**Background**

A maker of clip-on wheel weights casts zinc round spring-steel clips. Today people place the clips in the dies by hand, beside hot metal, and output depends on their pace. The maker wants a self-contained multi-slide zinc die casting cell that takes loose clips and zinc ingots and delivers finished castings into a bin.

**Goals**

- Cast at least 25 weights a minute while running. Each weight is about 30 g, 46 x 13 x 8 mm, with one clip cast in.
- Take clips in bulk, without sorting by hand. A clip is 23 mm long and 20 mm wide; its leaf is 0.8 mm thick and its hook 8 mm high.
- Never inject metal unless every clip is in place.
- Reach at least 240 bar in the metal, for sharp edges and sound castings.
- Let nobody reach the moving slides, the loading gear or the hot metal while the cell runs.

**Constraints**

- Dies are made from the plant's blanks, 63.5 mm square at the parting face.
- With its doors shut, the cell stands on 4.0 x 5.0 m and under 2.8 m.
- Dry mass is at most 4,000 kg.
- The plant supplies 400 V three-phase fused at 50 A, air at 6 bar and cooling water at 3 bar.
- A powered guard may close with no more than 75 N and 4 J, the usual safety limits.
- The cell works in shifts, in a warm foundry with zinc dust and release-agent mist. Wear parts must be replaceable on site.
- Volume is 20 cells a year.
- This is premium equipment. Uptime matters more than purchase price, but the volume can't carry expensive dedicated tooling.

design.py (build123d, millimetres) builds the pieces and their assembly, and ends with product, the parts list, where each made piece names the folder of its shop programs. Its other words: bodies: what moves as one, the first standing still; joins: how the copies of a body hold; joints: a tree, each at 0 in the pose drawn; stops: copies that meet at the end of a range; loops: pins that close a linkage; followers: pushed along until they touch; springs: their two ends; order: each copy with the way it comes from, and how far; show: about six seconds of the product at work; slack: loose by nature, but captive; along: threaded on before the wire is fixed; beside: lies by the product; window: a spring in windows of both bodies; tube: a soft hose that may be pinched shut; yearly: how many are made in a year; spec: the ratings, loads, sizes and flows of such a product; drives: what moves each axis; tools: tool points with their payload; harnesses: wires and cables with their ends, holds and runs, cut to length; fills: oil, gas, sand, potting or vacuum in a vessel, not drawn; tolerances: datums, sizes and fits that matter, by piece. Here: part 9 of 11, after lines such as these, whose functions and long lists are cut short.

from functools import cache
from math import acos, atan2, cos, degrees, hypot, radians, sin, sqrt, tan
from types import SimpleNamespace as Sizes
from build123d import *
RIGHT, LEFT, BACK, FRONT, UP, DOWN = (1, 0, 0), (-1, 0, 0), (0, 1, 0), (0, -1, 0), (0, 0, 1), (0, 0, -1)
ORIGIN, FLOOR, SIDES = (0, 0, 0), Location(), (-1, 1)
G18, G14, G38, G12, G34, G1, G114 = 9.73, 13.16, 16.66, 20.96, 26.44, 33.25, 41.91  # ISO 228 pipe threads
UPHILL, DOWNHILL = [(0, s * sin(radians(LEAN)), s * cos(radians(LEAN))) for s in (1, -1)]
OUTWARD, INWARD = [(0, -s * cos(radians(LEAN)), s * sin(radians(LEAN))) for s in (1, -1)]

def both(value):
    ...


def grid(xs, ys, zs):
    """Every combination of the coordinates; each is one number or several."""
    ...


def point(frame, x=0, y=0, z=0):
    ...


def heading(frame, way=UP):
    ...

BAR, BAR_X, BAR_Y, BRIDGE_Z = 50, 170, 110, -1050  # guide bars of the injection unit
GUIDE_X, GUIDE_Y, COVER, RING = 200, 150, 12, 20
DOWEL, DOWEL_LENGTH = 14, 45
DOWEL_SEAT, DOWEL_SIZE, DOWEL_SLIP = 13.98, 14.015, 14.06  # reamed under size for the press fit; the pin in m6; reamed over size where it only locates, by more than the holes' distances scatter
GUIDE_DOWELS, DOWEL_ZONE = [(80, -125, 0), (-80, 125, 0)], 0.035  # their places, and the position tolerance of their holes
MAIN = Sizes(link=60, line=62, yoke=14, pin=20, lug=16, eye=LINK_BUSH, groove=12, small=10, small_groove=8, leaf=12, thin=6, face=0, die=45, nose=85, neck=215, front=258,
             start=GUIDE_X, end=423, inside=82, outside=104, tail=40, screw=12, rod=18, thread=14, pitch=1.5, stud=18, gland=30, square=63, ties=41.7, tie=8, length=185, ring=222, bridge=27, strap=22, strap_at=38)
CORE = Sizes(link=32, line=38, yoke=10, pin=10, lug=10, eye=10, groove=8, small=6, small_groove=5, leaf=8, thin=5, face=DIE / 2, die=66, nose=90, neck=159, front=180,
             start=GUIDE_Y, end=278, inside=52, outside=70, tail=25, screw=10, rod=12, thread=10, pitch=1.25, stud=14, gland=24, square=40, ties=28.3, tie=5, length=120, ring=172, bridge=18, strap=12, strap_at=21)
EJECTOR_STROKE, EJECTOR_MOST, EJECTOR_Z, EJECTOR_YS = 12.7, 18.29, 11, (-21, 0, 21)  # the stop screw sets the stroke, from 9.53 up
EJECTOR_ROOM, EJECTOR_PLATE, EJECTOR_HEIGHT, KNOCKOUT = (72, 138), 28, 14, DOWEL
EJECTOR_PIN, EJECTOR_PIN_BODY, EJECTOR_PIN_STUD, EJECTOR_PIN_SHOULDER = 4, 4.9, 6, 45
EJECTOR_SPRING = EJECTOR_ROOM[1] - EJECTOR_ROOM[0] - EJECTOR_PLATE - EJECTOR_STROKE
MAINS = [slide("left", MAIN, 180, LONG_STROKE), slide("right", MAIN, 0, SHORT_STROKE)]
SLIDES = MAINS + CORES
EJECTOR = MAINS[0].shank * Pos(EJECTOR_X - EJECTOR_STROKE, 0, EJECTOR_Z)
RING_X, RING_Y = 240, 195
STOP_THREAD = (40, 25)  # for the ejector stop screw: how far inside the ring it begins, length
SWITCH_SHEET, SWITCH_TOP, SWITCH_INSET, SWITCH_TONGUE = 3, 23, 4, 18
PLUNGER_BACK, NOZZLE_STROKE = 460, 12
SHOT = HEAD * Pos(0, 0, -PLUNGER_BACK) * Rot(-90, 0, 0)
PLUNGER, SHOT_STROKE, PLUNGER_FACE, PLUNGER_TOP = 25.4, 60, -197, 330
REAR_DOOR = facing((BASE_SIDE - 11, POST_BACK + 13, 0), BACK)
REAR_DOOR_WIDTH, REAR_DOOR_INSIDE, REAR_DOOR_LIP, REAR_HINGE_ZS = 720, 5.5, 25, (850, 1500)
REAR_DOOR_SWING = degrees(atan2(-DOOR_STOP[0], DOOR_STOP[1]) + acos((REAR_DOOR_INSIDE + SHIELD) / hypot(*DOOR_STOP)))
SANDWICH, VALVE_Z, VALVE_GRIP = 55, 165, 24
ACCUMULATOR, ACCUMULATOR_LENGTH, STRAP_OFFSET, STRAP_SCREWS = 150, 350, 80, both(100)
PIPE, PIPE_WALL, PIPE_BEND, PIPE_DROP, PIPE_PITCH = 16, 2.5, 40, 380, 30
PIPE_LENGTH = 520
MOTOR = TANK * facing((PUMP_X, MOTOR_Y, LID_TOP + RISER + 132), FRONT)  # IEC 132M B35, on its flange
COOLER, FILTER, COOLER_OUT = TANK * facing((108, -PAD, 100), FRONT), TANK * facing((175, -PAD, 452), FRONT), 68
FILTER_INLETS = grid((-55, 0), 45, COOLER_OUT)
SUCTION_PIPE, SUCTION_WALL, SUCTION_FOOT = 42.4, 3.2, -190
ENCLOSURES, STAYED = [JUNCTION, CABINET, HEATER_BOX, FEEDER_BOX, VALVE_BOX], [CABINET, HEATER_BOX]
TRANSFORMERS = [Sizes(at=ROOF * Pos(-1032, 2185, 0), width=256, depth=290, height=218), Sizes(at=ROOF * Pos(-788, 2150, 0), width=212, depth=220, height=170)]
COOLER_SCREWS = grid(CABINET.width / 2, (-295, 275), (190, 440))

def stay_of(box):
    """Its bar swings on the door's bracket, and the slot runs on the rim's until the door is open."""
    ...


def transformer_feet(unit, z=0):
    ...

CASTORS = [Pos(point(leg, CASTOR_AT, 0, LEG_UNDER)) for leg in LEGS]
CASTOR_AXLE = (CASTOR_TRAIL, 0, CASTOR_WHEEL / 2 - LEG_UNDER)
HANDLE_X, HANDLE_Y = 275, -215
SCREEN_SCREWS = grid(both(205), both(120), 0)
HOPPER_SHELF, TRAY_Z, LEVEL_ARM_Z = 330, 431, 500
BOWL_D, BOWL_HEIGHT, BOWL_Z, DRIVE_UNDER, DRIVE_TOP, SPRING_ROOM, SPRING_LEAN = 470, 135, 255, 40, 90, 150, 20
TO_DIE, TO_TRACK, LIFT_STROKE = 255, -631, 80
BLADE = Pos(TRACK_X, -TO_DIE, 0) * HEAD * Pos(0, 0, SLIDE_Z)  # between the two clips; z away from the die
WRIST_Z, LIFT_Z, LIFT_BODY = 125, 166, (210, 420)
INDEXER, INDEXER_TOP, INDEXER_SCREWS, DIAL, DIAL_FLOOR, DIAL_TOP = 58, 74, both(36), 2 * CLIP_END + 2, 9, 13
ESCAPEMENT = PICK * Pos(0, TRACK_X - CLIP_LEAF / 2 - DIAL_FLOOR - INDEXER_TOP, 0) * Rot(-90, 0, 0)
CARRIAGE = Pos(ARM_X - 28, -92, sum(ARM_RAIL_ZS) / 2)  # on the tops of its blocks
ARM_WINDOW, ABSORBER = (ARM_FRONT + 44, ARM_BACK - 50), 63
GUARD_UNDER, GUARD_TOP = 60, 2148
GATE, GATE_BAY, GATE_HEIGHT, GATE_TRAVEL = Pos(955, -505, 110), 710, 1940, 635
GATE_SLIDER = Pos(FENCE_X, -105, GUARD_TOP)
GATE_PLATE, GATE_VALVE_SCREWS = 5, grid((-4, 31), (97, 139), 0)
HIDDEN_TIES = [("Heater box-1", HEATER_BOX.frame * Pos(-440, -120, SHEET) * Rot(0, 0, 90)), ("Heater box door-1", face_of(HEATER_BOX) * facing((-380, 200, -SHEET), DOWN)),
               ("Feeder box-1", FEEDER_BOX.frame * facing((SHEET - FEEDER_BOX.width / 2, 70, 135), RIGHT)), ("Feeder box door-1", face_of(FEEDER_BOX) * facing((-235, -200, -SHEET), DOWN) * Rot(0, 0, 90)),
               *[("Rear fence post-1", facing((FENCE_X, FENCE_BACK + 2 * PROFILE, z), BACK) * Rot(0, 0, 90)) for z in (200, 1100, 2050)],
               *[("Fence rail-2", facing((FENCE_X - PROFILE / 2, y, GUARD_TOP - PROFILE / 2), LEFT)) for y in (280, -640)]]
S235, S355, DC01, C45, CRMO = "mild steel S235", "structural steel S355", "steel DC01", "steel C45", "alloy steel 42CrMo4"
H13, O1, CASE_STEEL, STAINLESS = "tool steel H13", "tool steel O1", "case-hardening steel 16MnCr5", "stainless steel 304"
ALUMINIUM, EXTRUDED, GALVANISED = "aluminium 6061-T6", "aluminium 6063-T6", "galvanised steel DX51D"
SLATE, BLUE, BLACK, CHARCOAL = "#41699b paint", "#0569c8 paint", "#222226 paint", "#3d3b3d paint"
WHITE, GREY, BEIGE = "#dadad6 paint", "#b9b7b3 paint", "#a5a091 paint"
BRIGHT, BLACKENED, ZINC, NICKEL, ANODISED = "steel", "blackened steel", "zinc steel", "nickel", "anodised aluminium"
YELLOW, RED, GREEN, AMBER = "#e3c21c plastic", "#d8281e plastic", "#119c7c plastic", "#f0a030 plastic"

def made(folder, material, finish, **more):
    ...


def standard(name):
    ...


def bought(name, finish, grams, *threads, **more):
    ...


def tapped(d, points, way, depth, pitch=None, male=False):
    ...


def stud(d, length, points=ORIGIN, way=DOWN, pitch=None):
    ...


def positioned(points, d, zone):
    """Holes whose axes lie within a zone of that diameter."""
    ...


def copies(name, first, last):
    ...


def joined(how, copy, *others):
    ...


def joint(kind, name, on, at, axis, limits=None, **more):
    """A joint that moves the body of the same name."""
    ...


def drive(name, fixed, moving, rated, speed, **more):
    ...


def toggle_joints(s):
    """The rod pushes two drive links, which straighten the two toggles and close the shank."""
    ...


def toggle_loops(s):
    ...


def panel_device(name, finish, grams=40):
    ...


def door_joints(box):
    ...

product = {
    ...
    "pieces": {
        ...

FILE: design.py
        "Reinforcing ring": made("reinforcing_ring", C45, NICKEL, threads=tapped(10, (STOP_THREAD[0] - RING_X, 0, RING / 2), RIGHT, STOP_THREAD[1])),
        "Screw M10x25": standard("ISO4762 M10x25"),
        "Ejector stop screw": standard("ROD M10x120"),
        "Main switch bridge": made("main_switch_bridge", DC01, ZINC, threads=tapped(12, (0, MAIN.yoke - SWITCH_INSET, MAIN.bridge), UP, SWITCH_SHEET, 1)),
        "Core switch bridge": made("core_switch_bridge", DC01, ZINC, threads=tapped(12, (0, CORE.yoke - SWITCH_INSET, CORE.bridge), UP, SWITCH_SHEET, 1)),
        "Screw M5x12": standard("ISO4762 M5x12"),
        "Slide switch": bought("inductive proximity switch M12 24 V with angled plug", NICKEL, 45, stud(12, SWITCH_TOP + 18, (0, 0, SWITCH_TOP - 8), pitch=1)),
        "Die nipple": bought("water hose end G1/8", "brass", 25, stud(G18, 5)),
        "Cylinder elbow": bought("hose end 90 degrees G1/4", ZINC, 90, stud(G14, 7)),

        "Oil distributor": bought("oil metering distributor, 7 outlets", "brass", 350),
        "Spray jet": bought("air and lubricant spray jet", "copper", 150),
        "Rear door": made("rear_door", DC01, BLACK),
        "Manifold arm": made("manifold_arm", S235, BLACK),
        "Motion manifold": made("motion_manifold", C45, BLACKENED),
        "Port plug": bought("screw plug G1/4", ZINC, 18, stud(G14, 10)),
        "Reducing valve": bought("sandwich reducing valve NG10", CHARCOAL, 2700, tapped(G14, (78, 0, SANDWICH / 2), LEFT, 12)),
        "Throttle valve": bought("sandwich twin throttle with pilot check valve NG10", "#55524f paint", 4800),
        "Flow controller": bought("sandwich flow controller with pilot check valve NG10", "#a9a9a6 paint", 7300),
        "Shot block arm": made("shot_block_arm", S235, BLACK),
        "Injection manifold": made("injection_manifold", ALUMINIUM, "black anodised aluminium"),
        "Large port plug": bought("screw plug G1/2", ZINC, 50, stud(G12, 12)),
        "Directional valve": bought("solenoid valve NG10 4/3 24 V 35 W", BLACK, 5240),  # one name for several spools: the two on the injection manifold are open at rest, P to T and A to T
        "Stack bolt": bought("stack bolt for NG10 valves, M6 x 200", BLACKENED, 46, stud(6, 24, (0, 0, -176))),
        "Accumulator": bought("bladder accumulator 4 L, 210 bar", CHARCOAL, 13000, stud(G34, 15), tapped(G14, (0, 0, ACCUMULATOR_LENGTH + 30), DOWN, 12)),
        "Accumulator strap": bought("accumulator clamp 150 with rubber liner and saddle", ZINC, 700),
        "Screw M8x16": standard("ISO4762 M8x16"),
        "Medium hose end": bought("hose end G1/2", ZINC, 200, stud(G12, 10)),
        "Lubricator": bought("air-driven lubricant pump", "aluminium", 900, tapped(G14, (0, 130, 75), DOWN, 12)),
        "Gauge stem": bought("gauge elbow G1/4", ZINC, 120, stud(G14, 8), tapped(G14, (0, -11, 75), BACK, 12)),
        "Pressure gauge": bought("pressure gauge 63, 0 to 160 bar", "#e6e4de paint", 215, stud(G14, 8)),
        "Pipe plate": made("pipe_plate", S235, ZINC),
        "Base pipe": made("base_pipe", S235, ZINC, threads=stud(PIPE, 12, (0, 0, PIPE_DROP), DOWN, 1.5) + stud(PIPE, 12, (PIPE_LENGTH, 0, 0), LEFT, 1.5)),
        "Pipe union": bought("hose end with union nut M16 x 1.5", ZINC, 110, tapped(PIPE, ORIGIN, DOWN, 12, 1.5)),
        "Water manifold": made("water_manifold", ALUMINIUM, "aluminium"),
        "Water tap": bought("ball valve G1/4 with hose tail", NICKEL, 110, stud(G14, 7)),
        "Air unit": bought("air service unit G3/8, 6 bar", "#b4b6b8 paint", 1100),
        "Air distributor": bought("air distributor with two solenoid valves 24 V 2 W, regulator, metering pump and two back-pressure switches, bus plug M12", "aluminium", 380),
        "Release agent can": bought("can of die release agent, 10 L, with suction lance", "white plastic", 10600),
        "Sensor hub": bought("sensor distributor 10 x M12, narrow", "#5fae78 plastic", 190),
        "Chute wall": made("chute_wall", S235, BLACK),
        "Chute": made("chute", DC01, CHARCOAL),
        "Catch tray": made("catch_tray", DC01, CHARCOAL),
        "Parts bin": bought("steel parts bin 240 x 450 x 560 on legs", CHARCOAL, 17400, material=DC01),
        "Coupling cover": made("coupling_cover", "PA12", "#e8743c plastic"),
        "Tank trough": made("tank_trough", S235, SLATE),
        "Tank baffle": made("tank_baffle", S235, SLATE),
        "Cooler pipe": made("cooler_pipe", S235, SLATE),
        "Tank front": made("tank_front", S235, SLATE),
        "Tank back": made("tank_back", S235, SLATE),
        "Tank lid": made("tank_lid", S235, SLATE),
        "Tank pad": made("tank_pad", S235, SLATE),
        "Motor riser": made("motor_riser", S235, SLATE),
        "Cleanout gasket": made("cleanout_gasket", "rubber NBR", "black rubber"),
        "Cleanout cover": made("cleanout_cover", S235, SLATE),
        "Suction pipe": made("suction_pipe", S235, BLACK, threads=stud(G114, 20, (0, 0, SUCTION_FOOT), UP)),
        "Suction flange": made("suction_flange", S235, ZINC),
        "Suction strainer": bought("suction strainer G1 1/4, 125 um", ZINC, 350, tapped(G114, ORIGIN, UP, 18)),
        "Pump motor": bought("motor IEC 132M B35 400 V 7.5 kW", "#0d8796 paint", 58000),
        "Motor shaft": bought("motor IEC 132M B35 400 V 7.5 kW", BRIGHT, 1300),
        "Shaft coupling": bought("jaw coupling 38", "#e8743c paint", 950, tapped(8, (0, 38, 60), FRONT, 15.7), tapped(8, (0, 33, 131), FRONT, 18.8)),
        "Hub screw": standard("ISO4026 M8x16"),
        "Bell housing": made("bell_housing", "aluminium A356", "aluminium"),
        "Pump": bought("pressure-compensated piston pump 35 cm3, SAE B, with case drain hose end", CHARCOAL, 17000, tapped(G12, (62, 20, 170), LEFT, 15)),
        "Pump shaft": bought("pressure-compensated piston pump 35 cm3, SAE B, with case drain hose end", BRIGHT, 280),
        "Filler breather": bought("filler breather G3/4", BLACK, 250, stud(G34, 10)),
        "Relief block": made("relief_block", ALUMINIUM, "black anodised aluminium"),
        "Pump check valve": bought("screw-in check valve G1/2, 80 l/min", BRIGHT, 35, stud(G12, 16)),
        "Relief valve": bought("cartridge relief valve, set to 80 bar", "brass", 250, stud(G12, 14)),
        "Pressure filter": bought("pressure filter 10 um with check valve and switch", CHARCOAL, 4500, stud(G34, 15), tapped(G12, grid(50, both(20), 195), LEFT, 15)),
        "Sight gauge": bought("oil level gauge 127 with thermometer", "aluminium", 200),  # its two screws are hollow and come with it
        "Level switch": bought("oil level and temperature switch 24 V", BLACK, 350, stud(G12, 8)),
        "Oil cooler": bought("shell and tube oil cooler 3 kW", SLATE, 8000, tapped(G34, (105, 85, COOLER_OUT), FRONT, 16), tapped(G12, grid(-175, (28, -22), COOLER_OUT), RIGHT, 15)),
        "Return pipe": bought("pipe nipple G3/4 x 250", SLATE, 400, stud(G34, 14), stud(G34, 14, (0, 0, 236))),
        "Return filter": bought("return filter G3/4 with switch", SLATE, 2500, tapped(G34, (38, -45, COOLER_OUT), BACK, 16), tapped(G12, FILTER_INLETS, FRONT, 15)),
        "Water strainer": bought("union and strainer G1/2", "brass", 550, stud(G12, 12), tapped(G12, (0, 0, 150), DOWN, 14)),
        "Water outlet": bought("angled hose tail G1/2", "brass", 300, stud(G12, 12)),
        "Water valve": bought("thermostatic water valve G1/2", NICKEL, 1400, stud(G12, 12), tapped(G12, (0, 0, 110), DOWN, 14)),
        "Water tee": bought("Y-piece G1/2 with hose tails", "brass", 450, stud(G12, 12)),
        "Accumulator elbow": bought("accumulator adapter G3/4 with hose end", ZINC, 700, tapped(G34, ORIGIN, DOWN, 17)),
        "Junction box": made("junction_box", DC01, BEIGE),
        "Junction box rim": made("junction_box_rim", DC01, BEIGE),
        "Hinge pin half": bought("concealed weld-on lift-off hinge 48", GREY, 42, material=S235),
        "Short DIN rail": bought("DIN rail 35 x 7.5 x 340", ZINC, 120, material=DC01),
        "Terminal strip": bought("terminal blocks, 48 ways with fuses and earth", "grey plastic", 600),  # each outgoing 230 V and 24 V circuit has its fuse here, and X2, N and 0V a bridge to earth
        "Board standoff": standard("STANDOFF M3x12"),
        "Interface board": made("interface_board", "FR4", "green"),
        "Screw M3x6": standard("ISO4762 M3x6"),
        "Cable gland": {"bought": "GLAND M16", "finish": "black plastic"},
        "Panel socket": bought("panel socket M12 4-pole", NICKEL, 18, stud(16, 10, pitch=1.5)),
        "Gland nut": bought("lock nut M16 x 1.5", NICKEL, 4, tapped(16, ORIGIN, UP, 4, 1.5)),
        "Gland plate": made("gland_plate", S235, BEIGE),
        "Socket plate": made("socket_plate", S235, BEIGE),
        "Cable entry": bought("membrane cable entry plate, size 24", "black rubber", 70, material="rubber EPDM"),
        "Slotted duct": bought("slotted wiring duct 40 x 40 x 780", "#c9cbcf plastic", 200),
        "Junction door": made("junction_door", DC01, SLATE),
        "Hinge socket half": bought("concealed weld-on lift-off hinge 48", GREY, 22, material=S235),
        "Junction seal": made("junction_seal", "foam", "black"),
        "Latch housing": panel_device("quarter-turn latch", ZINC, 50),
        "Panel nut": bought("ring nut M22 x 1", ZINC, 8, tapped(22, ORIGIN, UP, 5, 1)),
        "Latch cam": bought("quarter-turn latch", CHARCOAL, 35),
        "Stand leg": made("stand_leg", S235, GREY),
        "Stand rail": made("stand_rail", S235, GREY),
        "Small foot": bought("levelling foot M16, pad 96", BLUE, 900, stud(16, 110, (0, 0, 170))),
        "Cabinet shell": made("cabinet_shell", DC01, GREY),
        "Cabinet floor": made("cabinet_floor", DC01, GREY),
        "Cabinet roof": made("cabinet_roof", DC01, GREY),
        "Heater box": made("heater_box", DC01, "#a3a2a3 paint"),
        "Cabinet rim": made("cabinet_rim", DC01, GREY),
        "Stay bracket": bought("weld-on friction door stay 320", ZINC, 35, material=S235),
        "Door stay": bought("weld-on friction door stay 320", ZINC, 105, material=S235),
        "Nut M8": standard("ISO4032 M8"),
        "Gear plate": made("gear_plate", GALVANISED, ZINC),
        "DIN rail": bought("DIN rail 35 x 7.5 x 780", ZINC, 270),
        "Circuit breaker": bought("circuit breaker 3-pole 400 V 25 A", "white plastic", 360),  # one name for eight: a motor breaker set to 15 A, and 25, 10, 6, 10, 6, 6 and 10 A
        "Contactor": bought("contactor 400 V 25 A, coil 24 V", "grey plastic", 420),
        "Heater relay": bought("solid-state relay 400 V 30 A with heat sink", "black plastic", 400),
        "Power supply": bought("power supply 24 V 20 A", "aluminium", 1300),
        "Safety relay": bought("safety relay 24 V, two channels", YELLOW, 300),
        "Temperature limiter": bought("safety temperature limiter 24 V, two thermocouples, manual reset", "white plastic", 220),
        "Controller": bought("controller 24 V with servo, thermocouple and digital modules", "grey plastic", 1800),
        "Power gland": bought("cable gland M20 x 1.5, 7 to 12 mm", "black plastic", 14, stud(20, 8, pitch=1.5)),
        "Power gland nut": bought("lock nut M20 x 1.5", NICKEL, 6, tapped(20, ORIGIN, UP, 4, 1.5)),
        "Cabinet cooler": bought("cabinet heat exchanger 230 V 120 W", "#b4b6ba paint", 12000, tapped(6, [(0, y, z) for _, y, z in COOLER_SCREWS], RIGHT, 17)),
        "Heater transformer": bought("enclosed transformer 400/230 V 4 kVA", "#55504d paint", 38000, tapped(6, transformer_feet(TRANSFORMERS[0]), UP, 8)),
        "Control transformer": bought("enclosed transformer 400/230 V 2 kVA", CHARCOAL, 18000, tapped(6, transformer_feet(TRANSFORMERS[1]), UP, 8)),
        "Eye bolt": bought("eye bolt DIN 580 M16", ZINC, 280, stud(16, 27)),
        "Beacon base": bought("signal tower 70, three lamps 24 V", "black plastic", 300, stud(22, 15, pitch=1)),
        "Green lens": bought("signal tower 70, three lamps 24 V", "#0b7f80 plastic", 80),
        "Amber lens": bought("signal tower 70, three lamps 24 V", "#f5c531 plastic", 80),
        "Red lens": bought("signal tower 70, three lamps 24 V", RED, 80),
        "Cabinet door": made("cabinet_door", DC01, GREY),
        "Cabinet seal": made("cabinet_seal", "foam", "black"),
        "Heater box door": made("heater_box_door", DC01, GREY),
        "Main switch": bought("lockable main switch 400 V 63 A, flush mounting", "#3d3b3d plastic", 330, material="PA6"),
        "Edge grommet": bought("edge grommet 200 x 56 for 3 mm", "black rubber", 25, material="rubber EPDM"),
        "Console leg": made("console_leg", S235, WHITE),
        "Console hub": made("console_hub", S235, WHITE),
        "Console post": made("console_post", S235, WHITE),
        "Post flange": made("post_flange", S235, WHITE),
        "Castor fork": bought("swivel castor 76, stem M10", ZINC, 220, stud(10, 18, way=UP)),
        "Castor wheel": bought("swivel castor 76, stem M10", "black rubber", 130),
        "Desk floor": made("desk_floor", S235, WHITE),
        "Desk skin": made("desk_skin", DC01, WHITE),
        "Left desk side": made("left_desk_side", DC01, WHITE),
        "Right desk side": made("right_desk_side", DC01, WHITE),
        "Console handle": bought("tube handle 25 x 550", BLACK, 600, tapped(8, grid(both(HANDLE_X), 0, 0), DOWN, 25)),
        "Panel PC": bought("panel PC 15 inch 24 V 60 W", "#454245 paint", 5500, tapped(4, SCREEN_SCREWS, UP, 9)),
        "Touch screen": bought("panel PC 15 inch 24 V 60 W", "#7fa3ea plastic", 180),
        "Key plate": made("key_plate", "aluminium 5052-H32", "#aaa9a8 paint"),
        "Selector switch": panel_device("selector switch 22 mm 24 V", "black plastic"),
        "Key switch": panel_device("key switch 22 mm 24 V", "chrome"),
        "Black button": panel_device("push button 22 mm 24 V, black", "black plastic"),
        "Blue button": panel_device("push button 22 mm 24 V, blue", "#79b6e8 plastic"),
        "Amber button": panel_device("push button 22 mm 24 V, amber", AMBER),
        "Green button": panel_device("push button 22 mm 24 V, green", GREEN),
        "Red button": panel_device("push button 22 mm 24 V, red", RED),
        "Stop button": panel_device("emergency stop button 22 mm, two contacts", RED, 70),
        "Desk cover": made("desk_cover", DC01, WHITE),
        "Table leg": made("table_leg", S235, BLUE),
        "Leg plug": made("leg_plug", S235, BLUE, threads=tapped(16, ORIGIN, DOWN, 12)),
        "Table shelf": made("table_shelf", S235, BLUE),
        "Table left rail": made("table_left_rail", S235, BLUE),
        "Table right rail": made("table_right_rail", S235, BLUE),
        "Table cross rail": made("table_cross_rail", S235, BLUE),
        "Table back rail": made("table_back_rail", S235, BLUE),
        "Table step rail": made("table_step_rail", S235, BLUE),
        "Box spacer": made("box_spacer", S235, BLUE),
        "Controller hanger": made("controller_hanger", S235, BLUE),
        "Table top": made("table_top", S235, BLUE),
        "Hub tab": made("hub_tab", S235, BLUE),
        "Anchor foot": bought("levelling foot M16 with anchor plate 140", BLUE, 1500, stud(16, 110, (0, 0, 174))),
        "Track pedestal": made("track_pedestal", S235, BLUE),
        "Track base": made("track_base", S235, BLUE),
        "Track mass": made("track_mass", S235, BLUE),
        "Track magnet": bought("vibrator magnet 230 V 40 VA, half-wave", BLUE, 1200),
        "Track spring": made("track_spring", "G10 laminate", "#b8bb8e plastic"),
        "Spring clamp": made("spring_clamp", S235, BLACKENED),
        "Track carrier": made("track_carrier", S235, ZINC),
        "Escapement post": made("escapement_post", S235, BLUE),
        "Escapement shelf": made("escapement_shelf", S235, BLUE),
        "Escapement indexer": bought("pneumatic rotary indexing actuator 65, four locked stations", "aluminium", 1100, tapped(5, grid(INDEXER_SCREWS, 0, 0), UP, 10)),
        "Escapement table": bought("pneumatic rotary indexing actuator 65, four locked stations", BRIGHT, 500, tapped(5, grid(0, both(14), INDEXER_TOP), DOWN, 15)),
        "Screw M5x20": standard("ISO4762 M5x20"),
        "Clip dial": made("clip_dial", STAINLESS, STAINLESS),
        "Clip track": made("clip_track", CRMO, BLACKENED),
        "Track cover": made("track_cover", CRMO, BLACKENED),
        "Sensor post": made("sensor_post", ALUMINIUM, BLUE),
        "Track sensor": bought("optical sensor 24 V on a 12 mm rod", NICKEL, 170),
        "Screw M6x25": standard("ISO4762 M6x25"),
        "Column foot": made("column_foot", S235, BLUE),
        "Loader column": made("loader_column", S235, BLUE),
        "Loader arm": made("loader_arm", S235, BLUE),
        "Arm end post": made("arm_end_post", S235, BLUE),
        "Arm end cap": made("arm_end_cap", S235, BLUE),
        "Conduit tray": made("conduit_tray", S235, BLUE),
        "Shock absorber": bought("shock absorber M12", BLACKENED, 90, stud(12, ABSORBER + 17, (0, 0, ABSORBER - 3))),
        "Lift stop": made("lift_stop", S235, BLUE),
        "Loader rail": bought("linear guide 15 x 1060", BRIGHT, 1500),
        "Screw M4x20": standard("ISO4762 M4x20"),
        "Loader block": bought("linear guide 15 x 1060", BRIGHT, 180, tapped(4, grid(both(13), both(13), 28), DOWN, 6)),
        "Traverse cylinder": bought("rodless air cylinder 25 x 890 with brake and stroke reading", "aluminium", 2800),
        "Traverse slider": bought("rodless air cylinder 25 x 890 with brake and stroke reading", "aluminium", 250, tapped(5, grid(0, both(15), 52), DOWN, 10)),
        "Loader carriage": made("loader_carriage", ALUMINIUM, "black anodised aluminium"),
        "Loader dog": made("loader_dog", ALUMINIUM, "black anodised aluminium"),
        "Conduit mast": made("conduit_mast", ALUMINIUM, "black anodised aluminium"),
        "Lift cylinder": bought("guided air cylinder 32 x 80 with rod lock", "#5b554e paint", 2300),
        "Lift rods": bought("guided air cylinder 32 x 80 with rod lock", "chrome", 1800),
        "Wrist actuator": bought("rotary air actuator 90 degrees 1.5 N m", "aluminium", 500, tapped(5, grid(both(18), 30, (LIFT_Z - 16, LIFT_Z + 16)), FRONT, 18)),
        "Wrist flange": bought("rotary air actuator 90 degrees 1.5 N m", BRIGHT, 100, tapped(5, grid(both(14), 0, WRIST_Z - 2), UP, 7.8)),
        "Clip blade": made("clip_blade", STAINLESS, "#5b554e paint"),
        "Clip magnet": standard("MAGNET 6x3"),  # samarium-cobalt, in heat-proof epoxy: they enter the hot die
        "Bowl mount": bought("rubber mount 50 x 40 M8", "black rubber", 150, stud(8, 16), tapped(8, (0, 0, DRIVE_UNDER), DOWN, 12)),
        "Bowl base": made("bowl_base", S235, BLUE),
        "Spring lug": made("spring_lug", S235, BLUE),
        "Screw M8x50": standard("ISO4762 M8x50"),
        "Bowl magnet": bought("vibrator magnet 230 V 250 VA", BLUE, 2400),
        "Bowl carrier": made("bowl_carrier", S235, BLUE),
        "Armature": made("armature", S235, BLUE),
        "Bowl spring": made("bowl_spring", "G10 laminate", BLUE),
        "Feeder bowl": made("feeder_bowl", ALUMINIUM, BLUE),
        "Bowl discharge": made("bowl_discharge", ALUMINIUM, BLUE),
        "Bowl wiper": made("bowl_wiper", "aluminium 5052-H32", BLUE),
        "Hopper pad": made("hopper_pad", "rubber NBR", "black rubber"),
        "Hopper base": made("hopper_base", S235, BLUE),
        "Hopper body": made("hopper_body", DC01, BLUE),
        "Hopper cheek": made("hopper_cheek", DC01, BLUE),
        "Hopper back": made("hopper_back", DC01, BLUE),
        "Hopper slope": made("hopper_slope", DC01, BLUE),
        "Tray vibrator": bought("linear vibrator 230 V 60 VA", BLUE, 3200, tapped(6, grid(both(30), 0, 0), UP, 17), tapped(6, grid(0, both(30), TRAY_Z - HOPPER_SHELF), DOWN, 17)),
        "Hopper tray": made("hopper_tray", DC01, BLUE),
        "Hopper catch": bought("toggle catch 56", STAINLESS, 50),
        "Level arm": made("level_arm", S235, BLUE),
        "Level sensor": bought("paddle level switch 24 V", "#77726a paint", 400, tapped(5, grid(0, (-35, -5), 0), RIGHT, 10)),
        "Screw M8x40": standard("ISO4762 M8x40"),
        "Feeder controller": bought("vibrator controller 230 V 6 A", "#b4b4b2 plastic", 1120, tapped(5, grid(0, both(35), 0), UP, 10)),
        "Feeder hub": bought("sensor distributor 8 x M12", YELLOW, 260),
        "Valve box": made("valve_box", DC01, WHITE),
        "Valve box rim": made("valve_box_rim", DC01, WHITE),
        "Valve island": bought("air valve island, 7 x 5/2, 24 V", "aluminium", 1800, tapped(5, grid(both(90), 0, 0), UP, 13)),
        "Feeder box": made("feeder_box", DC01, WHITE),
        "Feeder box rim": made("feeder_box_rim", DC01, WHITE),
        "Filter fan": bought("filter fan 24 V 4 W", "#3d3b3d plastic", 200, tapped(4, grid(both(45), both(45), 0), UP, 10)),
        "Valve box door": made("valve_box_door", DC01, WHITE),
        "Valve box seal": made("valve_box_seal", "foam", "black"),
        "Feeder box door": made("feeder_box_door", DC01, WHITE),
        "Feeder box seal": made("feeder_box_seal", "foam", "black"),
        "Rating plate": made("rating_plate", STAINLESS, STAINLESS),
        "Left bottom rail": made("left_bottom_rail", EXTRUDED, ANODISED),
        "Left pane": made("left_pane", "PC", "clear"),
        "Left top rail": made("left_top_rail", EXTRUDED, ANODISED),
        "Guard post": made("guard_post", EXTRUDED, ANODISED),
        "Guard foot": bought("levelling foot M8 with anchor angle 130 x 170, four anchors", BLACK, 1450, stud(8, 14, (0, 0, GUARD_UNDER + 14))),
        "Fence rail": made("fence_rail", EXTRUDED, ANODISED),
        "Fence mullion": made("fence_mullion", EXTRUDED, ANODISED),
        "Front pane": made("front_pane", "PC", "clear"),
        "Fence lintel": made("fence_lintel", EXTRUDED, ANODISED),
        "Rear pane": made("rear_pane", "PC", "clear"),
        "Slot nut": bought("slot nut I8 M6", ZINC, 9, tapped(6, (0, 0, -4.5), DOWN, 6.5)),
        "Front fence post": made("front_fence_post", EXTRUDED, ANODISED),
        "Rear fence post": made("rear_fence_post", EXTRUDED, ANODISED),
        "Gate shaft": made("gate_shaft", C45, BLACKENED),
        "Return bottom rail": made("return_bottom_rail", EXTRUDED, ANODISED),
        "Return pane": made("return_pane", "PC", "clear"),
        "Return post": made("return_post", EXTRUDED, ANODISED),
        "Return top rail": made("return_top_rail", EXTRUDED, ANODISED),
        "Gate switch": bought("coded safety switch 24 V, two channels, with magnetic catch", "#5a1c1c plastic", 60),
        "Gate actuator": bought("coded magnet with a clamp for slot 8", "#5a1c1c plastic", 110),
        "Gate shoe": made("gate_shoe", "acetal (POM)", "black plastic"),
        "Gate guide": made("gate_guide", "acetal (POM)", "black plastic"),
        "Shaft block": made("shaft_block", ALUMINIUM, ANODISED),
        "Gate rail": made("gate_rail", EXTRUDED, ANODISED),
        "Gate pane": made("gate_pane", "PC", "clear"),
        "Gate stile": made("gate_stile", EXTRUDED, ANODISED),
        "Gate cylinder": bought("guided rodless air cylinder 25 x 640 with a restrictor in each port", BLACK, 2300),  # they choke the air both ways, and so hold the gate's speed even when the cylinder was empty
        "Gate slider": bought("guided rodless air cylinder 25 x 640 with a restrictor in each port", BLACK, 250, tapped(5, grid(0, both(15), 52), DOWN, 10)),
        "Gate hanger": made("gate_hanger", S235, BLACK),
        "Gate valve plate": made("gate_valve_plate", S235, CHARCOAL),
        "Gate valve": bought("air valve 5/2 G1/8 24 V with regulator, set to 1.3 bar", "#66707a paint", 400, tapped(4, GATE_VALVE_SCREWS, DOWN, 10)),
        "Guard tie": made("guard_tie", ALUMINIUM, ANODISED),
        "Tie mount": bought("self-adhesive cable tie mount 28", "grey plastic", 2),
    },
    "bodies": {
        "frame": [],
        "carriage": [*copies("Insulating pad", 5, 8), "Tip heater-1", "Heater lead box-1", "Screw M5x30-33", "Screw M5x30-34", "Carriage rod-1", "Carriage rod-2", "Gooseneck-1", "Channel plug-1", "Channel plug-2", "Large port plug-1", "Shot sleeve-1", "Gooseneck heater-1", "Gooseneck heater-2", "Saddle-1", *copies("Saddle bush", 1, 4), "Grease nipple-1", "Grease nipple-2", "O-ring-1", *copies("Screw M16x80", 9, 12), "Nut M10-1", "Nut M10-2", "Nozzle body-1", "Nozzle heater-1", "Nozzle heater-2", "Nozzle tip-1", "Shot yoke-1", *copies("Screw M16x80", 13, 16), "Shot cylinder-1", *copies("Screw M12x35", 7, 10), "Servo block-1", *copies("Screw M10x45", 1, 8), "Servo valve-1", "Screw M6x40-1", "Screw M6x40-2", "Large hose end-1", "Large hose elbow-1", "Large hose elbow-2"],
        "plunger": ["Plunger-1", *copies("Plunger ring", 1, 3), "Plunger coupling-1", "Shot rod-1"],
        "left rod": ["Main cylinder rod-1", "Main rod yoke-1", "Main yoke pin-1", "Main yoke pin-2", "E-clip 8-1", "E-clip 8-2"],
        "right rod": ["Main cylinder rod-2", "Main rod yoke-2", "Main yoke pin-3", "Main yoke pin-4", "E-clip 8-3", "E-clip 8-4"],
        "left rear link a": ["Main rear link-1", "Main end pin-1", "E-clip 12-1", "E-clip 12-5", "Main knee pin-1"],
        "left rear link b": ["Main rear link-2", "Main end pin-2", "E-clip 12-2", "E-clip 12-6", "Main knee pin-2"],
        "right rear link a": ["Main rear link-3", "Main end pin-3", "E-clip 12-3", "E-clip 12-7", "Main knee pin-3"],
        "right rear link b": ["Main rear link-4", "Main end pin-4", "E-clip 12-4", "E-clip 12-8", "Main knee pin-4"],
        "left front link a": ["Main front link-1", "Link bush-3", "Link bush-5"],
        "left front link b": ["Main front link-2", "Link bush-4", "Link bush-6"],
        "right front link a": ["Main front link-3", "Link bush-9", "Link bush-11"],
        "right front link b": ["Main front link-4", "Link bush-10", "Link bush-12"],
        "left drive link a": ["Main drive link-1", "Main drive link-2"],
        "left drive link b": ["Main drive link-3", "Main drive link-4"],
        "right drive link a": ["Main drive link-5", "Main drive link-6"],
        "right drive link b": ["Main drive link-7", "Main drive link-8"],
        "left shank": ["Ejector shank-1", "Main end pin-5", "Main end pin-6", "E-clip 12-9", "E-clip 12-10", "Ejector spring-1", "Ejector spring-2", "Ejector die-1", "Screw M8x40-1", "Screw M8x40-2", "Die nipple-1", "Die nipple-2"],
        "right shank": ["Plain shank-1", "Main end pin-7", "Main end pin-8", "E-clip 12-11", "E-clip 12-12", "Cover die-1", "Screw M8x40-3", "Screw M8x40-4", "Die nipple-3", "Die nipple-4"],
        "ejector": ["Ejector plate-1", "Dowel pin-3", *copies("Ejector pin", 1, 3)],
        "top rod": ["Core cylinder rod-1", "Core rod yoke-1", "Core yoke pin-1", "Core yoke pin-2", "E-clip 5-1", "E-clip 5-2"],
        "bottom rod": ["Core cylinder rod-2", "Core rod yoke-2", "Core yoke pin-3", "Core yoke pin-4", "E-clip 5-3", "E-clip 5-4"],
        "top rear link a": ["Core rear link-1", "Core end pin-1", "E-clip 8-5", "E-clip 8-9", "Core knee pin-1"],
        "top rear link b": ["Core rear link-2", "Core end pin-2", "E-clip 8-6", "E-clip 8-10", "Core knee pin-2"],
        "bottom rear link a": ["Core rear link-3", "Core end pin-3", "E-clip 8-7", "E-clip 8-11", "Core knee pin-3"],
        "bottom rear link b": ["Core rear link-4", "Core end pin-4", "E-clip 8-8", "E-clip 8-12", "Core knee pin-4"],
        "top front link a": ["Core front link-1"],
        "top front link b": ["Core front link-2"],
        "bottom front link a": ["Core front link-3"],
        "bottom front link b": ["Core front link-4"],
        "top drive link a": ["Core drive link-1", "Core drive link-2"],
        "top drive link b": ["Core drive link-3", "Core drive link-4"],
        "bottom drive link a": ["Core drive link-5", "Core drive link-6"],
        "bottom drive link b": ["Core drive link-7", "Core drive link-8"],
        "top shank": ["Core shank-1", "Core end pin-5", "Core end pin-6", "E-clip 8-13", "E-clip 8-14", "Top core die-1", "Clip magnet-5", "Screw M8x40-5", "Screw M8x40-6"],
        "bottom shank": ["Core shank-2", "Core end pin-7", "Core end pin-8", "E-clip 8-15", "E-clip 8-16", "Bottom core die-1", "Clip magnet-6", "Screw M8x40-7", "Screw M8x40-8"],
        "pump shaft": ["Motor shaft-1", "Shaft coupling-1", "Hub screw-1", "Hub screw-2", "Pump shaft-1"],
        "junction door": ["Junction door-1", "Hinge socket half-1", "Hinge socket half-2", "Junction seal-1", "Latch housing-1", "Latch housing-2", "Panel nut-1", "Panel nut-2"],
        "junction latch 1": ["Latch cam-1"],
        "junction latch 2": ["Latch cam-2"],
        "cabinet stay": ["Door stay-1"],
        "cabinet door": ["Cabinet door-1", "Stay bracket-2", "Hinge socket half-3", "Hinge socket half-4", "Cabinet seal-1", "Latch housing-3", "Latch housing-4", "Panel nut-4", "Panel nut-5"],
        "cabinet latch 1": ["Latch cam-3"],
        "cabinet latch 2": ["Latch cam-4"],
        "heater box stay": ["Door stay-2"],
        "heater box door": ["Heater box door-1", "Stay bracket-4", "Hinge socket half-5", "Hinge socket half-6", "Cabinet seal-2", "Latch housing-5", "Latch housing-6", *copies("Panel nut", 6, 7), "Main switch-1", "Tie mount-17"],
        "heater box latch 1": ["Latch cam-5"],
        "heater box latch 2": ["Latch cam-6"],
        "castor 1": ["Castor wheel-1"],
        "castor 2": ["Castor wheel-2"],
        "castor 3": ["Castor wheel-3"],
        "castor 4": ["Castor wheel-4"],
        "castor 5": ["Castor wheel-5"],
        "dial": ["Escapement table-1", "Clip dial-1", "Clip magnet-3", "Clip magnet-4", "Screw M5x20-3", "Screw M5x20-4"],
        "traverse": ["Loader block-1", "Loader block-2", "Traverse slider-1", "Loader carriage-1", *copies("Screw M4x20", 19, 26), "Loader dog-1", "Screw M6x40-17", "Screw M6x40-18", *copies("Screw M5x20", 5, 8), "Conduit mast-1", "Lift cylinder-1", *copies("Screw M6x40", 19, 22)],
        "lift": ["Lift rods-1", "Wrist actuator-1", *copies("Screw M5x30", 25, 28)],
        "wrist": ["Wrist flange-1", "Clip blade-1", "Screw M5x20-9", "Screw M5x20-10", "Clip magnet-1", "Clip magnet-2"],
        "valve box door": ["Valve box door-1", "Hinge socket half-7", "Hinge socket half-8", "Valve box seal-1", "Latch housing-7", "Panel nut-22"],
        "valve box latch 1": ["Latch cam-7"],
        "feeder box door": ["Feeder box door-1", "Hinge socket half-9", "Hinge socket half-10", "Feeder box seal-1", "Latch housing-8", "Latch housing-9", *copies("Panel nut", 23, 27), "Rating plate-1", "Green button-3", "Blue button-3", "Stop button-2", "Main switch-2", "Tie mount-19"],
        "feeder box latch 1": ["Latch cam-8"],
        "feeder box latch 2": ["Latch cam-9"],
        "gate": ["Gate actuator-2", "Gate shoe-1", "Gate rail-1", "Gate rail-2", "Gate pane-1", "Gate stile-1", "Gate stile-2", *copies("Screw M8x50", 30, 34), "Gate slider-1", "Gate hanger-1", "Screw M5x12-27", "Screw M5x12-28", "Screw M8x25-33"],
        "rear door": ["Rear door-1", "Hinge socket half-11", "Hinge socket half-12", "Gate actuator-3"],
    },
    # Screws on the slides, the loader and the vibrators are set with thread locker, those in the tank's walls and the suction flange with sealant
    "joins": [
        *joined("weld", "Base post-1", "Foot plate-1"), *joined("weld", "Base post-2", "Foot plate-2"), *joined("weld", "Base post-3", "Foot plate-3"),
        *joined("weld", "Base post-4", "Foot plate-4"),
        *joined("weld", "Base rail-1", "Foot plate-1", "Foot plate-2", "Base post-1", "Base post-2"),
        *joined("weld", "Base rail-2", "Base post-1", "Base post-2"),
        *joined("weld", "Base rail-3", "Foot plate-3", "Foot plate-4", "Base post-3", "Base post-4"),
        *joined("weld", "Base rail-4", "Base post-3", "Base post-4"),
        *joined("weld", "Inner skin-1", "Foot plate-1", "Foot plate-2", "Base post-1", "Base post-2", "Base rail-1", "Base rail-2"),
        *joined("weld", "Inner skin-2", "Foot plate-3", "Foot plate-4", "Base post-3", "Base post-4", "Base rail-3", "Base rail-4"),
        *joined("weld", "Low cross tube-1", "Inner skin-1", "Inner skin-2"), *joined("weld", "Low cross tube-2", "Inner skin-1", "Inner skin-2"),
        *joined("weld", "Square cross tube-1", "Inner skin-1", "Inner skin-2"), *joined("weld", "Square cross tube-2", "Inner skin-1", "Inner skin-2"),
        *joined("weld", "Square cross tube-3", "Inner skin-1", "Inner skin-2"),
        *joined("weld", "Upper cross tube-1", "Inner skin-1", "Inner skin-2"),
        *joined("weld", "Outer skin-1", "Base rail-2"), *joined("weld", "Outer skin-2", "Base rail-4"),
        *joined("weld", "Base cap-1", "Base post-1", "Base post-2", "Base rail-2", "Inner skin-1", "Outer skin-1"),
        *joined("weld", "Base cap-2", "Base post-3", "Base post-4", "Base rail-4", "Inner skin-2", "Outer skin-2"),
        *joined("weld", "Pedestal tube-1", "Base cap-1", "Base cap-2"),
        *joined("weld", "Pedestal pad-1", "Base cap-1", "Pedestal tube-1"), *joined("weld", "Pedestal pad-2", "Base cap-2", "Pedestal tube-1"),
        *joined("weld", "Pedestal cap-1", "Pedestal tube-1"), *joined("weld", "Pedestal cap-2", "Pedestal tube-1"),
        *joined("weld", "Furnace side-1", "Furnace floor-1"), *joined("weld", "Furnace side-2", "Furnace floor-1"),
        *joined("glue", "End lining-1", "Floor lining-1"), *joined("glue", "End lining-2", "Floor lining-1"),
        *joined("glue", "Roof lining-1", "Side lining-1", "Side lining-2"),  # the linings are bonded with refractory cement
        *joined("weld", "Furnace end-1", "Furnace floor-1", "Furnace side-1", "Furnace side-2"),
        *joined("weld", "Furnace end-2", "Furnace floor-1", "Furnace side-1", "Furnace side-2"),
        *joined("rests", "Pot lid-1", "Melt pot-1"),
        *joined("weld", "Frame cheek-1", "Frame sole-1"), *joined("weld", "Frame cheek-2", "Frame sole-2"),
        *joined("weld", "Rear post-1", "Frame sole-1"), *joined("weld", "Rear post-2", "Frame sole-2"),
        *joined("weld", "Frame rail-1", "Frame cheek-1", "Rear post-1"), *joined("weld", "Frame rail-2", "Frame cheek-2", "Rear post-2"),
        *joined("weld", "Frame cross tube-1", "Frame cheek-1", "Frame cheek-2"),
        *joined("weld", "Bar bridge-1", "Rear post-1", "Rear post-2"),
        *joined("weld", "Hose boom-1", "Frame cross tube-1"),
        *joined("weld", "Guard bracket-1", "Frame cross tube-1"), *joined("weld", "Guard bracket-2", "Frame cross tube-1"),
        *joined("press", "Shot sleeve-1", "Gooseneck-1"),
        *joined("clamp", "Tip heater-1", "Nozzle tip-1"), *joined("clamp", "Nozzle heater-1", "Nozzle body-1"), *joined("clamp", "Nozzle heater-2", "Nozzle body-1"),
        *joined("press", "Saddle bush-1", "Saddle-1"), *joined("press", "Saddle bush-2", "Saddle-1"), *joined("press", "Saddle bush-3", "Saddle-1"),
        *joined("press", "Saddle bush-4", "Saddle-1"),
        *joined("snap", "Plunger ring-1", "Plunger-1"), *joined("snap", "Plunger ring-2", "Plunger-1"), *joined("snap", "Plunger ring-3", "Plunger-1"),
        *joined("press", "Dowel pin-1", "Machine plate-1"), *joined("press", "Dowel pin-2", "Machine plate-1"),
        *joined("press", "Dowel pin-3", "Ejector plate-1"),
        *joined("press", "Main tail block-1", "Link bush-1", "Link bush-2"), *joined("press", "Main tail block-2", "Link bush-7", "Link bush-8"),
        *joined("press", "Main front link-1", "Link bush-3", "Link bush-5"), *joined("press", "Main front link-2", "Link bush-4", "Link bush-6"),
        *joined("press", "Main front link-3", "Link bush-9", "Link bush-11"), *joined("press", "Main front link-4", "Link bush-10", "Link bush-12"),
        *joined("weld", "Pipe plate-1", *copies("Base pipe", 1, 4)),
        *joined("weld", "Chute-1", "Chute wall-1", "Chute-2"),
        *joined("weld", "Chute-2", "Chute wall-1"),
        *joined("weld", "Catch tray-1", "Chute-1", "Chute-2"),
        *joined("weld", "Tank baffle-1", "Tank trough-1"),
        *joined("weld", "Cooler pipe-1", "Tank trough-1", "Tank front-1"),
        *joined("weld", "Tank front-1", "Tank trough-1"),
        *joined("weld", "Tank back-1", "Tank trough-1"),
        *joined("weld", "Tank lid-1", "Tank trough-1", "Tank front-1", "Tank back-1"),
        *joined("weld", "Tank pad-1", "Tank trough-1"), *joined("weld", "Tank pad-2", "Tank trough-1"), *joined("weld", "Tank pad-3", "Tank front-1"),
        *joined("weld", "Tank pad-4", "Tank front-1"),
        *joined("weld", "Motor riser-1", "Tank lid-1"), *joined("weld", "Motor riser-2", "Tank lid-1"),
        *joined("weld", "Suction flange-1", "Suction pipe-1"),
        *joined("clamp", "Accumulator strap-1", "Accumulator-1"), *joined("clamp", "Accumulator strap-2", "Accumulator-2"), *joined("clamp", "Accumulator strap-3", "Accumulator-2"),
        *joined("weld", "Junction box rim-1", "Hinge pin half-1", "Hinge pin half-2"),
        *joined("weld", "Junction box rim-1", "Junction box-1"),
        *joined("weld", "Short DIN rail-1", "Junction box-1"),
        *joined("snap", "Terminal strip-1", "Short DIN rail-1"),
        *joined("press", "Board standoff-1", "Junction box-1"), *joined("press", "Board standoff-2", "Junction box-1"),
        *joined("press", "Board standoff-3", "Junction box-1"), *joined("press", "Board standoff-4", "Junction box-1"),
        *joined("weld", "Hinge socket half-1", "Junction door-1"), *joined("weld", "Hinge socket half-2", "Junction door-1"),
        *joined("glue", "Junction seal-1", "Junction door-1"),
        *joined("weld", "Stand rail-1", "Stand leg-1", "Stand leg-2"), *joined("weld", "Stand rail-2", "Stand leg-1", "Stand leg-2"),
        *joined("weld", "Stand rail-3", "Stand leg-3", "Stand leg-4"), *joined("weld", "Stand rail-4", "Stand leg-3", "Stand leg-4"),
        *joined("weld", "Stand rail-5", "Stand leg-1", "Stand leg-3"),
        *joined("weld", "Stand rail-6", "Stand leg-2", "Stand leg-4"),
        *[[f"Leg plug-{k}", leg, "weld"] for k, leg in enumerate(copies("Stand leg", 1, 4) + copies("Table leg", 1, 5), 1)],
        *joined("weld", "Cabinet rim-1", "Hinge pin half-3", "Hinge pin half-4"),
        *joined("weld", "Cabinet floor-1", "Cabinet shell-1"),
        *joined("weld", "Cabinet roof-1", "Cabinet shell-1"),
        *joined("weld", "Cabinet rim-2", "Hinge pin half-5", "Hinge pin half-6"),
        *joined("weld", "Cabinet rim-1", "Cabinet shell-1", "Cabinet floor-1", "Cabinet roof-1", "Stay bracket-1"), *joined("weld", "Cabinet rim-2", "Heater box-1", "Stay bracket-3"),
        *joined("weld", "Stay bracket-2", "Cabinet door-1"), *joined("weld", "Stay bracket-4", "Heater box door-1"),
        *[[breaker, "DIN rail-1", "snap"] for breaker in copies("Circuit breaker", 1, 8)],
        *joined("snap", "Contactor-1", "DIN rail-1"), *joined("snap", "Contactor-2", "DIN rail-1"), *joined("snap", "Contactor-3", "DIN rail-1"),
        *joined("snap", "Heater relay-1", "Short DIN rail-3"), *joined("snap", "Heater relay-2", "Short DIN rail-3"), *joined("snap", "Heater relay-3", "Short DIN rail-3"),
        *joined("snap", "Heater relay-4", "Short DIN rail-3"), *joined("snap", "Heater relay-5", "Short DIN rail-3"),
        *joined("snap", "Power supply-1", "DIN rail-2"),
        *[[unit, "DIN rail-2", "snap"] for unit in ("Safety relay-1", "Safety relay-2", "Temperature limiter-1")],
        *joined("snap", "Controller-1", "DIN rail-2"),
        *joined("snap", "Terminal strip-2", "DIN rail-3"), *joined("snap", "Terminal strip-3", "DIN rail-3"),
        *joined("weld", "Hinge socket half-3", "Cabinet door-1"), *joined("weld", "Hinge socket half-4", "Cabinet door-1"),
        *joined("glue", "Cabinet seal-1", "Cabinet door-1"),
        *joined("weld", "Hinge socket half-5", "Heater box door-1"), *joined("weld", "Hinge socket half-6", "Heater box door-1"),
        *joined("glue", "Cabinet seal-2", "Heater box door-1"),
        *joined("weld", "Console leg-1", "Console leg-2", "Console leg-5"), *joined("weld", "Console leg-2", "Console leg-3"),
        *joined("weld", "Console leg-3", "Console leg-4"), *joined("weld", "Console leg-4", "Console leg-5"),
        *joined("weld", "Console hub-1", *copies("Console leg", 1, 5)), *joined("weld", "Console hub-2", *copies("Console leg", 1, 5)),
        *joined("weld", "Console post-1", "Console hub-1"),
        *joined("weld", "Post flange-1", "Console post-1"),
        *joined("weld", "Desk skin-1", "Desk floor-1"),
        *joined("weld", "Left desk side-1", "Desk floor-1", "Desk skin-1"),
        *joined("weld", "Right desk side-1", "Desk floor-1", "Desk skin-1"),
        *joined("glue", "Touch screen-1", "Panel PC-1"),
        *joined("weld", "Table shelf-1", *copies("Table leg", 1, 5)),
        *joined("weld", "Table left rail-1", "Table leg-1", "Table leg-2", "Table shelf-1"),
        *joined("weld", "Table left rail-2", "Table leg-1", "Table leg-2"),
        *joined("weld", "Table right rail-1", "Table leg-4", "Table leg-5", "Table shelf-1"),
        *joined("weld", "Table right rail-2", "Table leg-4", "Table leg-5"),
        *joined("weld", "Table cross rail-1", "Table shelf-1", "Table left rail-1", "Table right rail-1"),
        *joined("weld", "Table cross rail-2", "Table leg-1", "Table leg-5", "Table left rail-2", "Table right rail-2"),
        *joined("weld", "Table cross rail-3", "Table leg-4", "Table shelf-1", "Table left rail-1", "Table right rail-1"),
        *joined("weld", "Table cross rail-4", "Table leg-4", "Table left rail-2", "Table right rail-2"),
        *joined("weld", "Table back rail-1", "Table leg-2", "Table leg-3", "Table shelf-1", "Table left rail-1"),
        *joined("weld", "Table back rail-2", "Table leg-2", "Table leg-3", "Table left rail-2"),
        *joined("weld", "Table step rail-1", "Table leg-3", "Table shelf-1", "Table cross rail-3", "Table back rail-1"),
        *joined("weld", "Table step rail-2", "Table leg-3", "Table cross rail-4", "Table back rail-2"),
        *joined("weld", "Box spacer-1", "Table shelf-1"), *joined("weld", "Box spacer-2", "Table shelf-1"),
        *joined("weld", "Table top-1", *copies("Table leg", 1, 5), "Table left rail-2", "Table right rail-2", "Table cross rail-2", "Table cross rail-4", "Table back rail-2", "Table step rail-2", "Controller hanger-1"),
        *joined("weld", "Hub tab-1", "Table top-1"),
        *joined("weld", "Escapement shelf-1", "Escapement post-1"),
        *joined("weld", "Lift stop-1", "Loader arm-1"),
        *joined("weld", "Loader column-1", "Column foot-1"),
        *joined("weld", "Loader arm-1", "Loader column-1"),
        *joined("weld", "Arm end post-1", "Loader arm-1"),
        *joined("weld", "Arm end cap-1", "Loader arm-1", "Arm end post-1"),
        *joined("weld", "Feeder bowl-1", "Bowl wiper-1", "Bowl discharge-1"),
        *joined("weld", "Conduit tray-1", "Loader column-1", "Loader arm-1"),
        *joined("glue", "Clip magnet-1", "Clip blade-1"), *joined("glue", "Clip magnet-2", "Clip blade-1"),
        *joined("glue", "Clip dial-1", "Clip magnet-3", "Clip magnet-4"),
        *joined("glue", "Clip magnet-5", "Top core die-1"), *joined("glue", "Clip magnet-6", "Bottom core die-1"),
        *joined("weld", "Spring lug-1", "Bowl base-1"), *joined("weld", "Spring lug-2", "Bowl base-1"), *joined("weld", "Spring lug-3", "Bowl base-1"),
        *joined("weld", "Spring lug-4", "Bowl base-1"), *joined("weld", "Spring lug-5", "Bowl carrier-1"), *joined("weld", "Spring lug-6", "Bowl carrier-1"),
        *joined("weld", "Spring lug-7", "Bowl carrier-1"), *joined("weld", "Spring lug-8", "Bowl carrier-1"),
        *joined("weld", "Armature-1", "Bowl carrier-1"), *joined("weld", "Armature-2", "Bowl carrier-1"),
        *joined("weld", "Hopper body-1", "Hopper base-1"),
        *joined("weld", "Hopper back-1", "Hopper base-1", "Hopper body-1"),
        *joined("weld", "Hopper slope-1", "Hopper body-1"),
        *joined("weld", "Track base-1", "Track pedestal-1", "Track pedestal-2", "Track mass-1"),
        *joined("weld", "Hopper cheek-1", "Hopper body-1", "Hopper slope-1"),
        *joined("weld", "Valve box rim-1", "Hinge pin half-7", "Hinge pin half-8"),
        *joined("weld", "Valve box rim-1", "Valve box-1"),
        *joined("weld", "Feeder box rim-1", "Hinge pin half-9", "Hinge pin half-10"),
        *joined("weld", "Feeder box rim-1", "Feeder box-1"),
        *joined("weld", "Short DIN rail-2", "Feeder box-1"),
        *joined("snap", "Terminal strip-4", "Short DIN rail-2"),
        *joined("weld", "Heater box-1", "Short DIN rail-3", "Short DIN rail-4"),
        *joined("snap", "Terminal strip-5", "Short DIN rail-4"),
        *joined("snap", "Cable entry-1", "Heater box-1"),
        *joined("snap", "Edge grommet-1", "Heater box-1"),
        *joined("snap", "Main switch-1", "Heater box door-1"), *joined("snap", "Main switch-2", "Feeder box door-1"),
        *joined("clamp", "Gate actuator-1", "Left top rail-1"), *joined("clamp", "Gate actuator-2", "Gate stile-2"), *joined("clamp", "Gate actuator-3", "Rear door-1"),
        *joined("weld", "Rear post-2", "Hinge pin half-11", "Hinge pin half-12"), *joined("weld", "Rear door-1", "Hinge socket half-11", "Hinge socket half-12"),
        *joined("weld", "Junction box-1", "Gland plate-1", "Gland plate-2", "Socket plate-1"), *joined("weld", "Feeder box-1", "Gland plate-3"),
        *[[f"Tie mount-{k}", copy, "glue"] for k, (copy, _) in enumerate(HIDDEN_TIES, 16)],
        *joined("weld", "Hinge socket half-7", "Valve box door-1"), *joined("weld", "Hinge socket half-8", "Valve box door-1"),
        *joined("glue", "Valve box seal-1", "Valve box door-1"),
        *joined("weld", "Hinge socket half-9", "Feeder box door-1"), *joined("weld", "Hinge socket half-10", "Feeder box door-1"),
        *joined("glue", "Feeder box seal-1", "Feeder box door-1"),
        *joined("glue", "Rating plate-1", "Feeder box door-1"), *joined("glue", "Machine plate-1", "Rating plate-2", "Rating plate-3"),
        *joined("glue", "Hopper body-1", "Tie mount-1"), *joined("glue", "Left top rail-1", *copies("Tie mount", 2, 4)), *joined("glue", "Guard bracket-1", "Tie mount-5"),
        *joined("glue", "Machine plate-1", *copies("Tie mount", 6, 9)), *joined("glue", "Outer skin-1", "Tie mount-10", "Tie mount-11"),
        *joined("glue", "Frame cross tube-1", *copies("Tie mount", 12, 15)),
    ],

    "joints": [
        *[j for s in SLIDES for j in toggle_joints(s)],
        joint("slide", "ejector", "left shank", point(EJECTOR), LEFT, [EJECTOR_STROKE - EJECTOR_MOST, EJECTOR_STROKE]),
        joint("slide", "carriage", "frame", point(SHOT, BAR_X, 0, BAR_Y), OUTWARD, [0, NOZZLE_STROKE]),
        joint("slide", "plunger", "carriage", point(SHOT, 0, 0, PLUNGER_FACE), DOWNHILL, [0, SHOT_STROKE]),
        joint("hinge", "pump shaft", "frame", point(MOTOR), FRONT),
        *[j for box in ENCLOSURES for j in door_joints(box)],
        *[joint("hinge", f"{box.name} stay", f"{box.name} door", point(stay_of(box).bar), UP) for box in STAYED],
        *[joint("hinge", f"castor {k}", "frame", point(at, *CASTOR_AXLE), BACK) for k, at in enumerate(CASTORS, 1)],  # the forks swivel too
        # The controller lets the traverse go toward the track only with lift and wrist up, and into the die only with both down and all four slides' open switches made
        joint("slide", "traverse", "frame", point(CARRIAGE), BACK, [TO_TRACK, TO_DIE]),
        joint("slide", "lift", "traverse", point(BLADE, 0, LIFT_BODY[0], LIFT_Z), UPHILL, [0, LIFT_STROKE]),
        joint("hinge", "wrist", "lift", point(BLADE, 0, 0, WRIST_Z), INWARD, [0, 90]),
        joint("hinge", "dial", "frame", point(ESCAPEMENT, 0, 0, INDEXER), UPHILL),
        joint("slide", "gate", "frame", point(GATE_SLIDER, 0, 0, 40), FRONT, [0, GATE_TRAVEL]),
        joint("hinge", "rear door", "frame", point(REAR_DOOR, 0, REAR_HINGE_ZS[0]), DOWN, [0, REAR_DOOR_SWING], holds_by="hand", lifts_off=True),  # on upright pins; its switch's magnet keeps it shut
        # Bowl, track and tray shake by some tenths on their springs, and are listed with the frame
    ],
    "loops": [
        *[loop for s in SLIDES for loop in toggle_loops(s)],
        *[{"type": "slot", "between": [f"{box.name} stay", "frame"], "at": point(stay_of(box).brackets[0]), "axis": UP, "along": heading(stay_of(box).bar, RIGHT)} for box in STAYED],
    ],
    "stops": [
        *[{"joint": f"{box.name} door", "at": box.swing, "between": [f"Door stay-{k}", f"Stay bracket-{2 * k - 1}"]} for k, box in enumerate(STAYED, 1)],
        *[{"joint": "traverse", "at": at, "between": ["Loader dog-1", f"Shock absorber-{k}"]} for k, at in enumerate((TO_TRACK, TO_DIE), 1)],
        {"joint": "rear door", "at": 0, "between": ["Rear door-1", "Rear post-1"]},
        {"joint": "rear door", "at": REAR_DOOR_SWING, "between": ["Rear door-1", "Side shield-2"]},
    ],
    "followers": [
        {"joint": "ejector", "between": ["Dowel pin-3", "Ejector stop screw-1"], "toward": 1},
    ],
    "springs": [
        *[{"copy": f"Ejector spring-{k}", "from": ["ejector", point(EJECTOR, -EJECTOR_PLATE / 2, y)], "to": ["left shank", point(EJECTOR, -EJECTOR_PLATE / 2 - EJECTOR_SPRING, y)]}
          for k, y in enumerate(both(EJECTOR_YS[2]), 1)],
    ],
    "drives": [
        drive("left rod", "Main cylinder-1", "Main cylinder rod-1", 9170, 400),  # 40 bore at 73 bar
        drive("right rod", "Main cylinder-2", "Main cylinder rod-2", 9170, 400),
        drive("top rod", "Core cylinder-1", "Core cylinder rod-1", 3580, 300),  # 25 bore at 73 bar
        drive("bottom rod", "Core cylinder-2", "Core cylinder rod-2", 3580, 300),
        drive("carriage", "Carriage cylinder-1", "Carriage rod-1", 9490, 100),  # two cylinders 32/14 pulling at 73 bar
        drive("plunger", "Shot cylinder-1", "Shot rod-1", 14800, 3810),  # 50.8 bore at 73 bar
        drive("pump shaft", "Pump motor-1", "Motor shaft-1", 49, 8700),  # 7.5 kW at 1,450 rpm
        drive("traverse", "Traverse cylinder-1", "Traverse slider-1", 290, 1000, brake=True),  # air at 6 bar; it works against a stop at each end, and the brake parks it clear of the die
        drive("lift", "Lift cylinder-1", "Lift rods-1", 360, 300, brake=True),
        drive("wrist", "Wrist actuator-1", "Wrist flange-1", 1.5, 360),
        drive("dial", "Escapement indexer-1", "Escapement table-1", 2, 360),
        drive("gate", "Gate cylinder-1", "Gate slider-1", 64, 300),  # at 1.3 bar, and throttled to 0.3 m/s: under the 75 N and 4 J that a guard may shut with
    ],
    "tools": [
        {"on": "Ejector die-1", "at": point(MAINS[0].shank), "payload_kg": 0.093},
        {"on": "Clip blade-1", "at": point(BLADE), "payload_kg": 0.02},
    ],
    "tolerances": {
        # Each pattern is cut in one set-up and measured: the ejector pins run with 0.04 of play, the crosshead's dowels fit with 0.045
        "Ejector die": positioned(grid(MAIN.die / 2, EJECTOR_YS, EJECTOR_Z), EJECTOR_PIN, 0.025),
        "Ejector plate": positioned(grid((EJECTOR_PIN_STUD - EJECTOR_PLATE) / 2, EJECTOR_YS, 0), 4, 0.035),
        "Machine plate": positioned([(x, y, -DOWEL_LENGTH / 4) for x, y, _ in GUIDE_DOWELS], DOWEL_SEAT, DOWEL_ZONE),
        "Crosshead guide": positioned([(x, y, DOWEL_LENGTH / 4) for x, y, _ in GUIDE_DOWELS], DOWEL_SLIP, DOWEL_ZONE),
    },
    "fills": [
        {"in": "Tank trough-1", "of": "mineral oil", "litres": 113.5},
        # The pot's 127 kg of zinc are left out
    ],
    # Console, power unit, cabinet and feeder stand on their own feet; the guards and two feeder legs are anchored to the floor
    "beside": ["Parts bin-1", "Release agent can-1"],
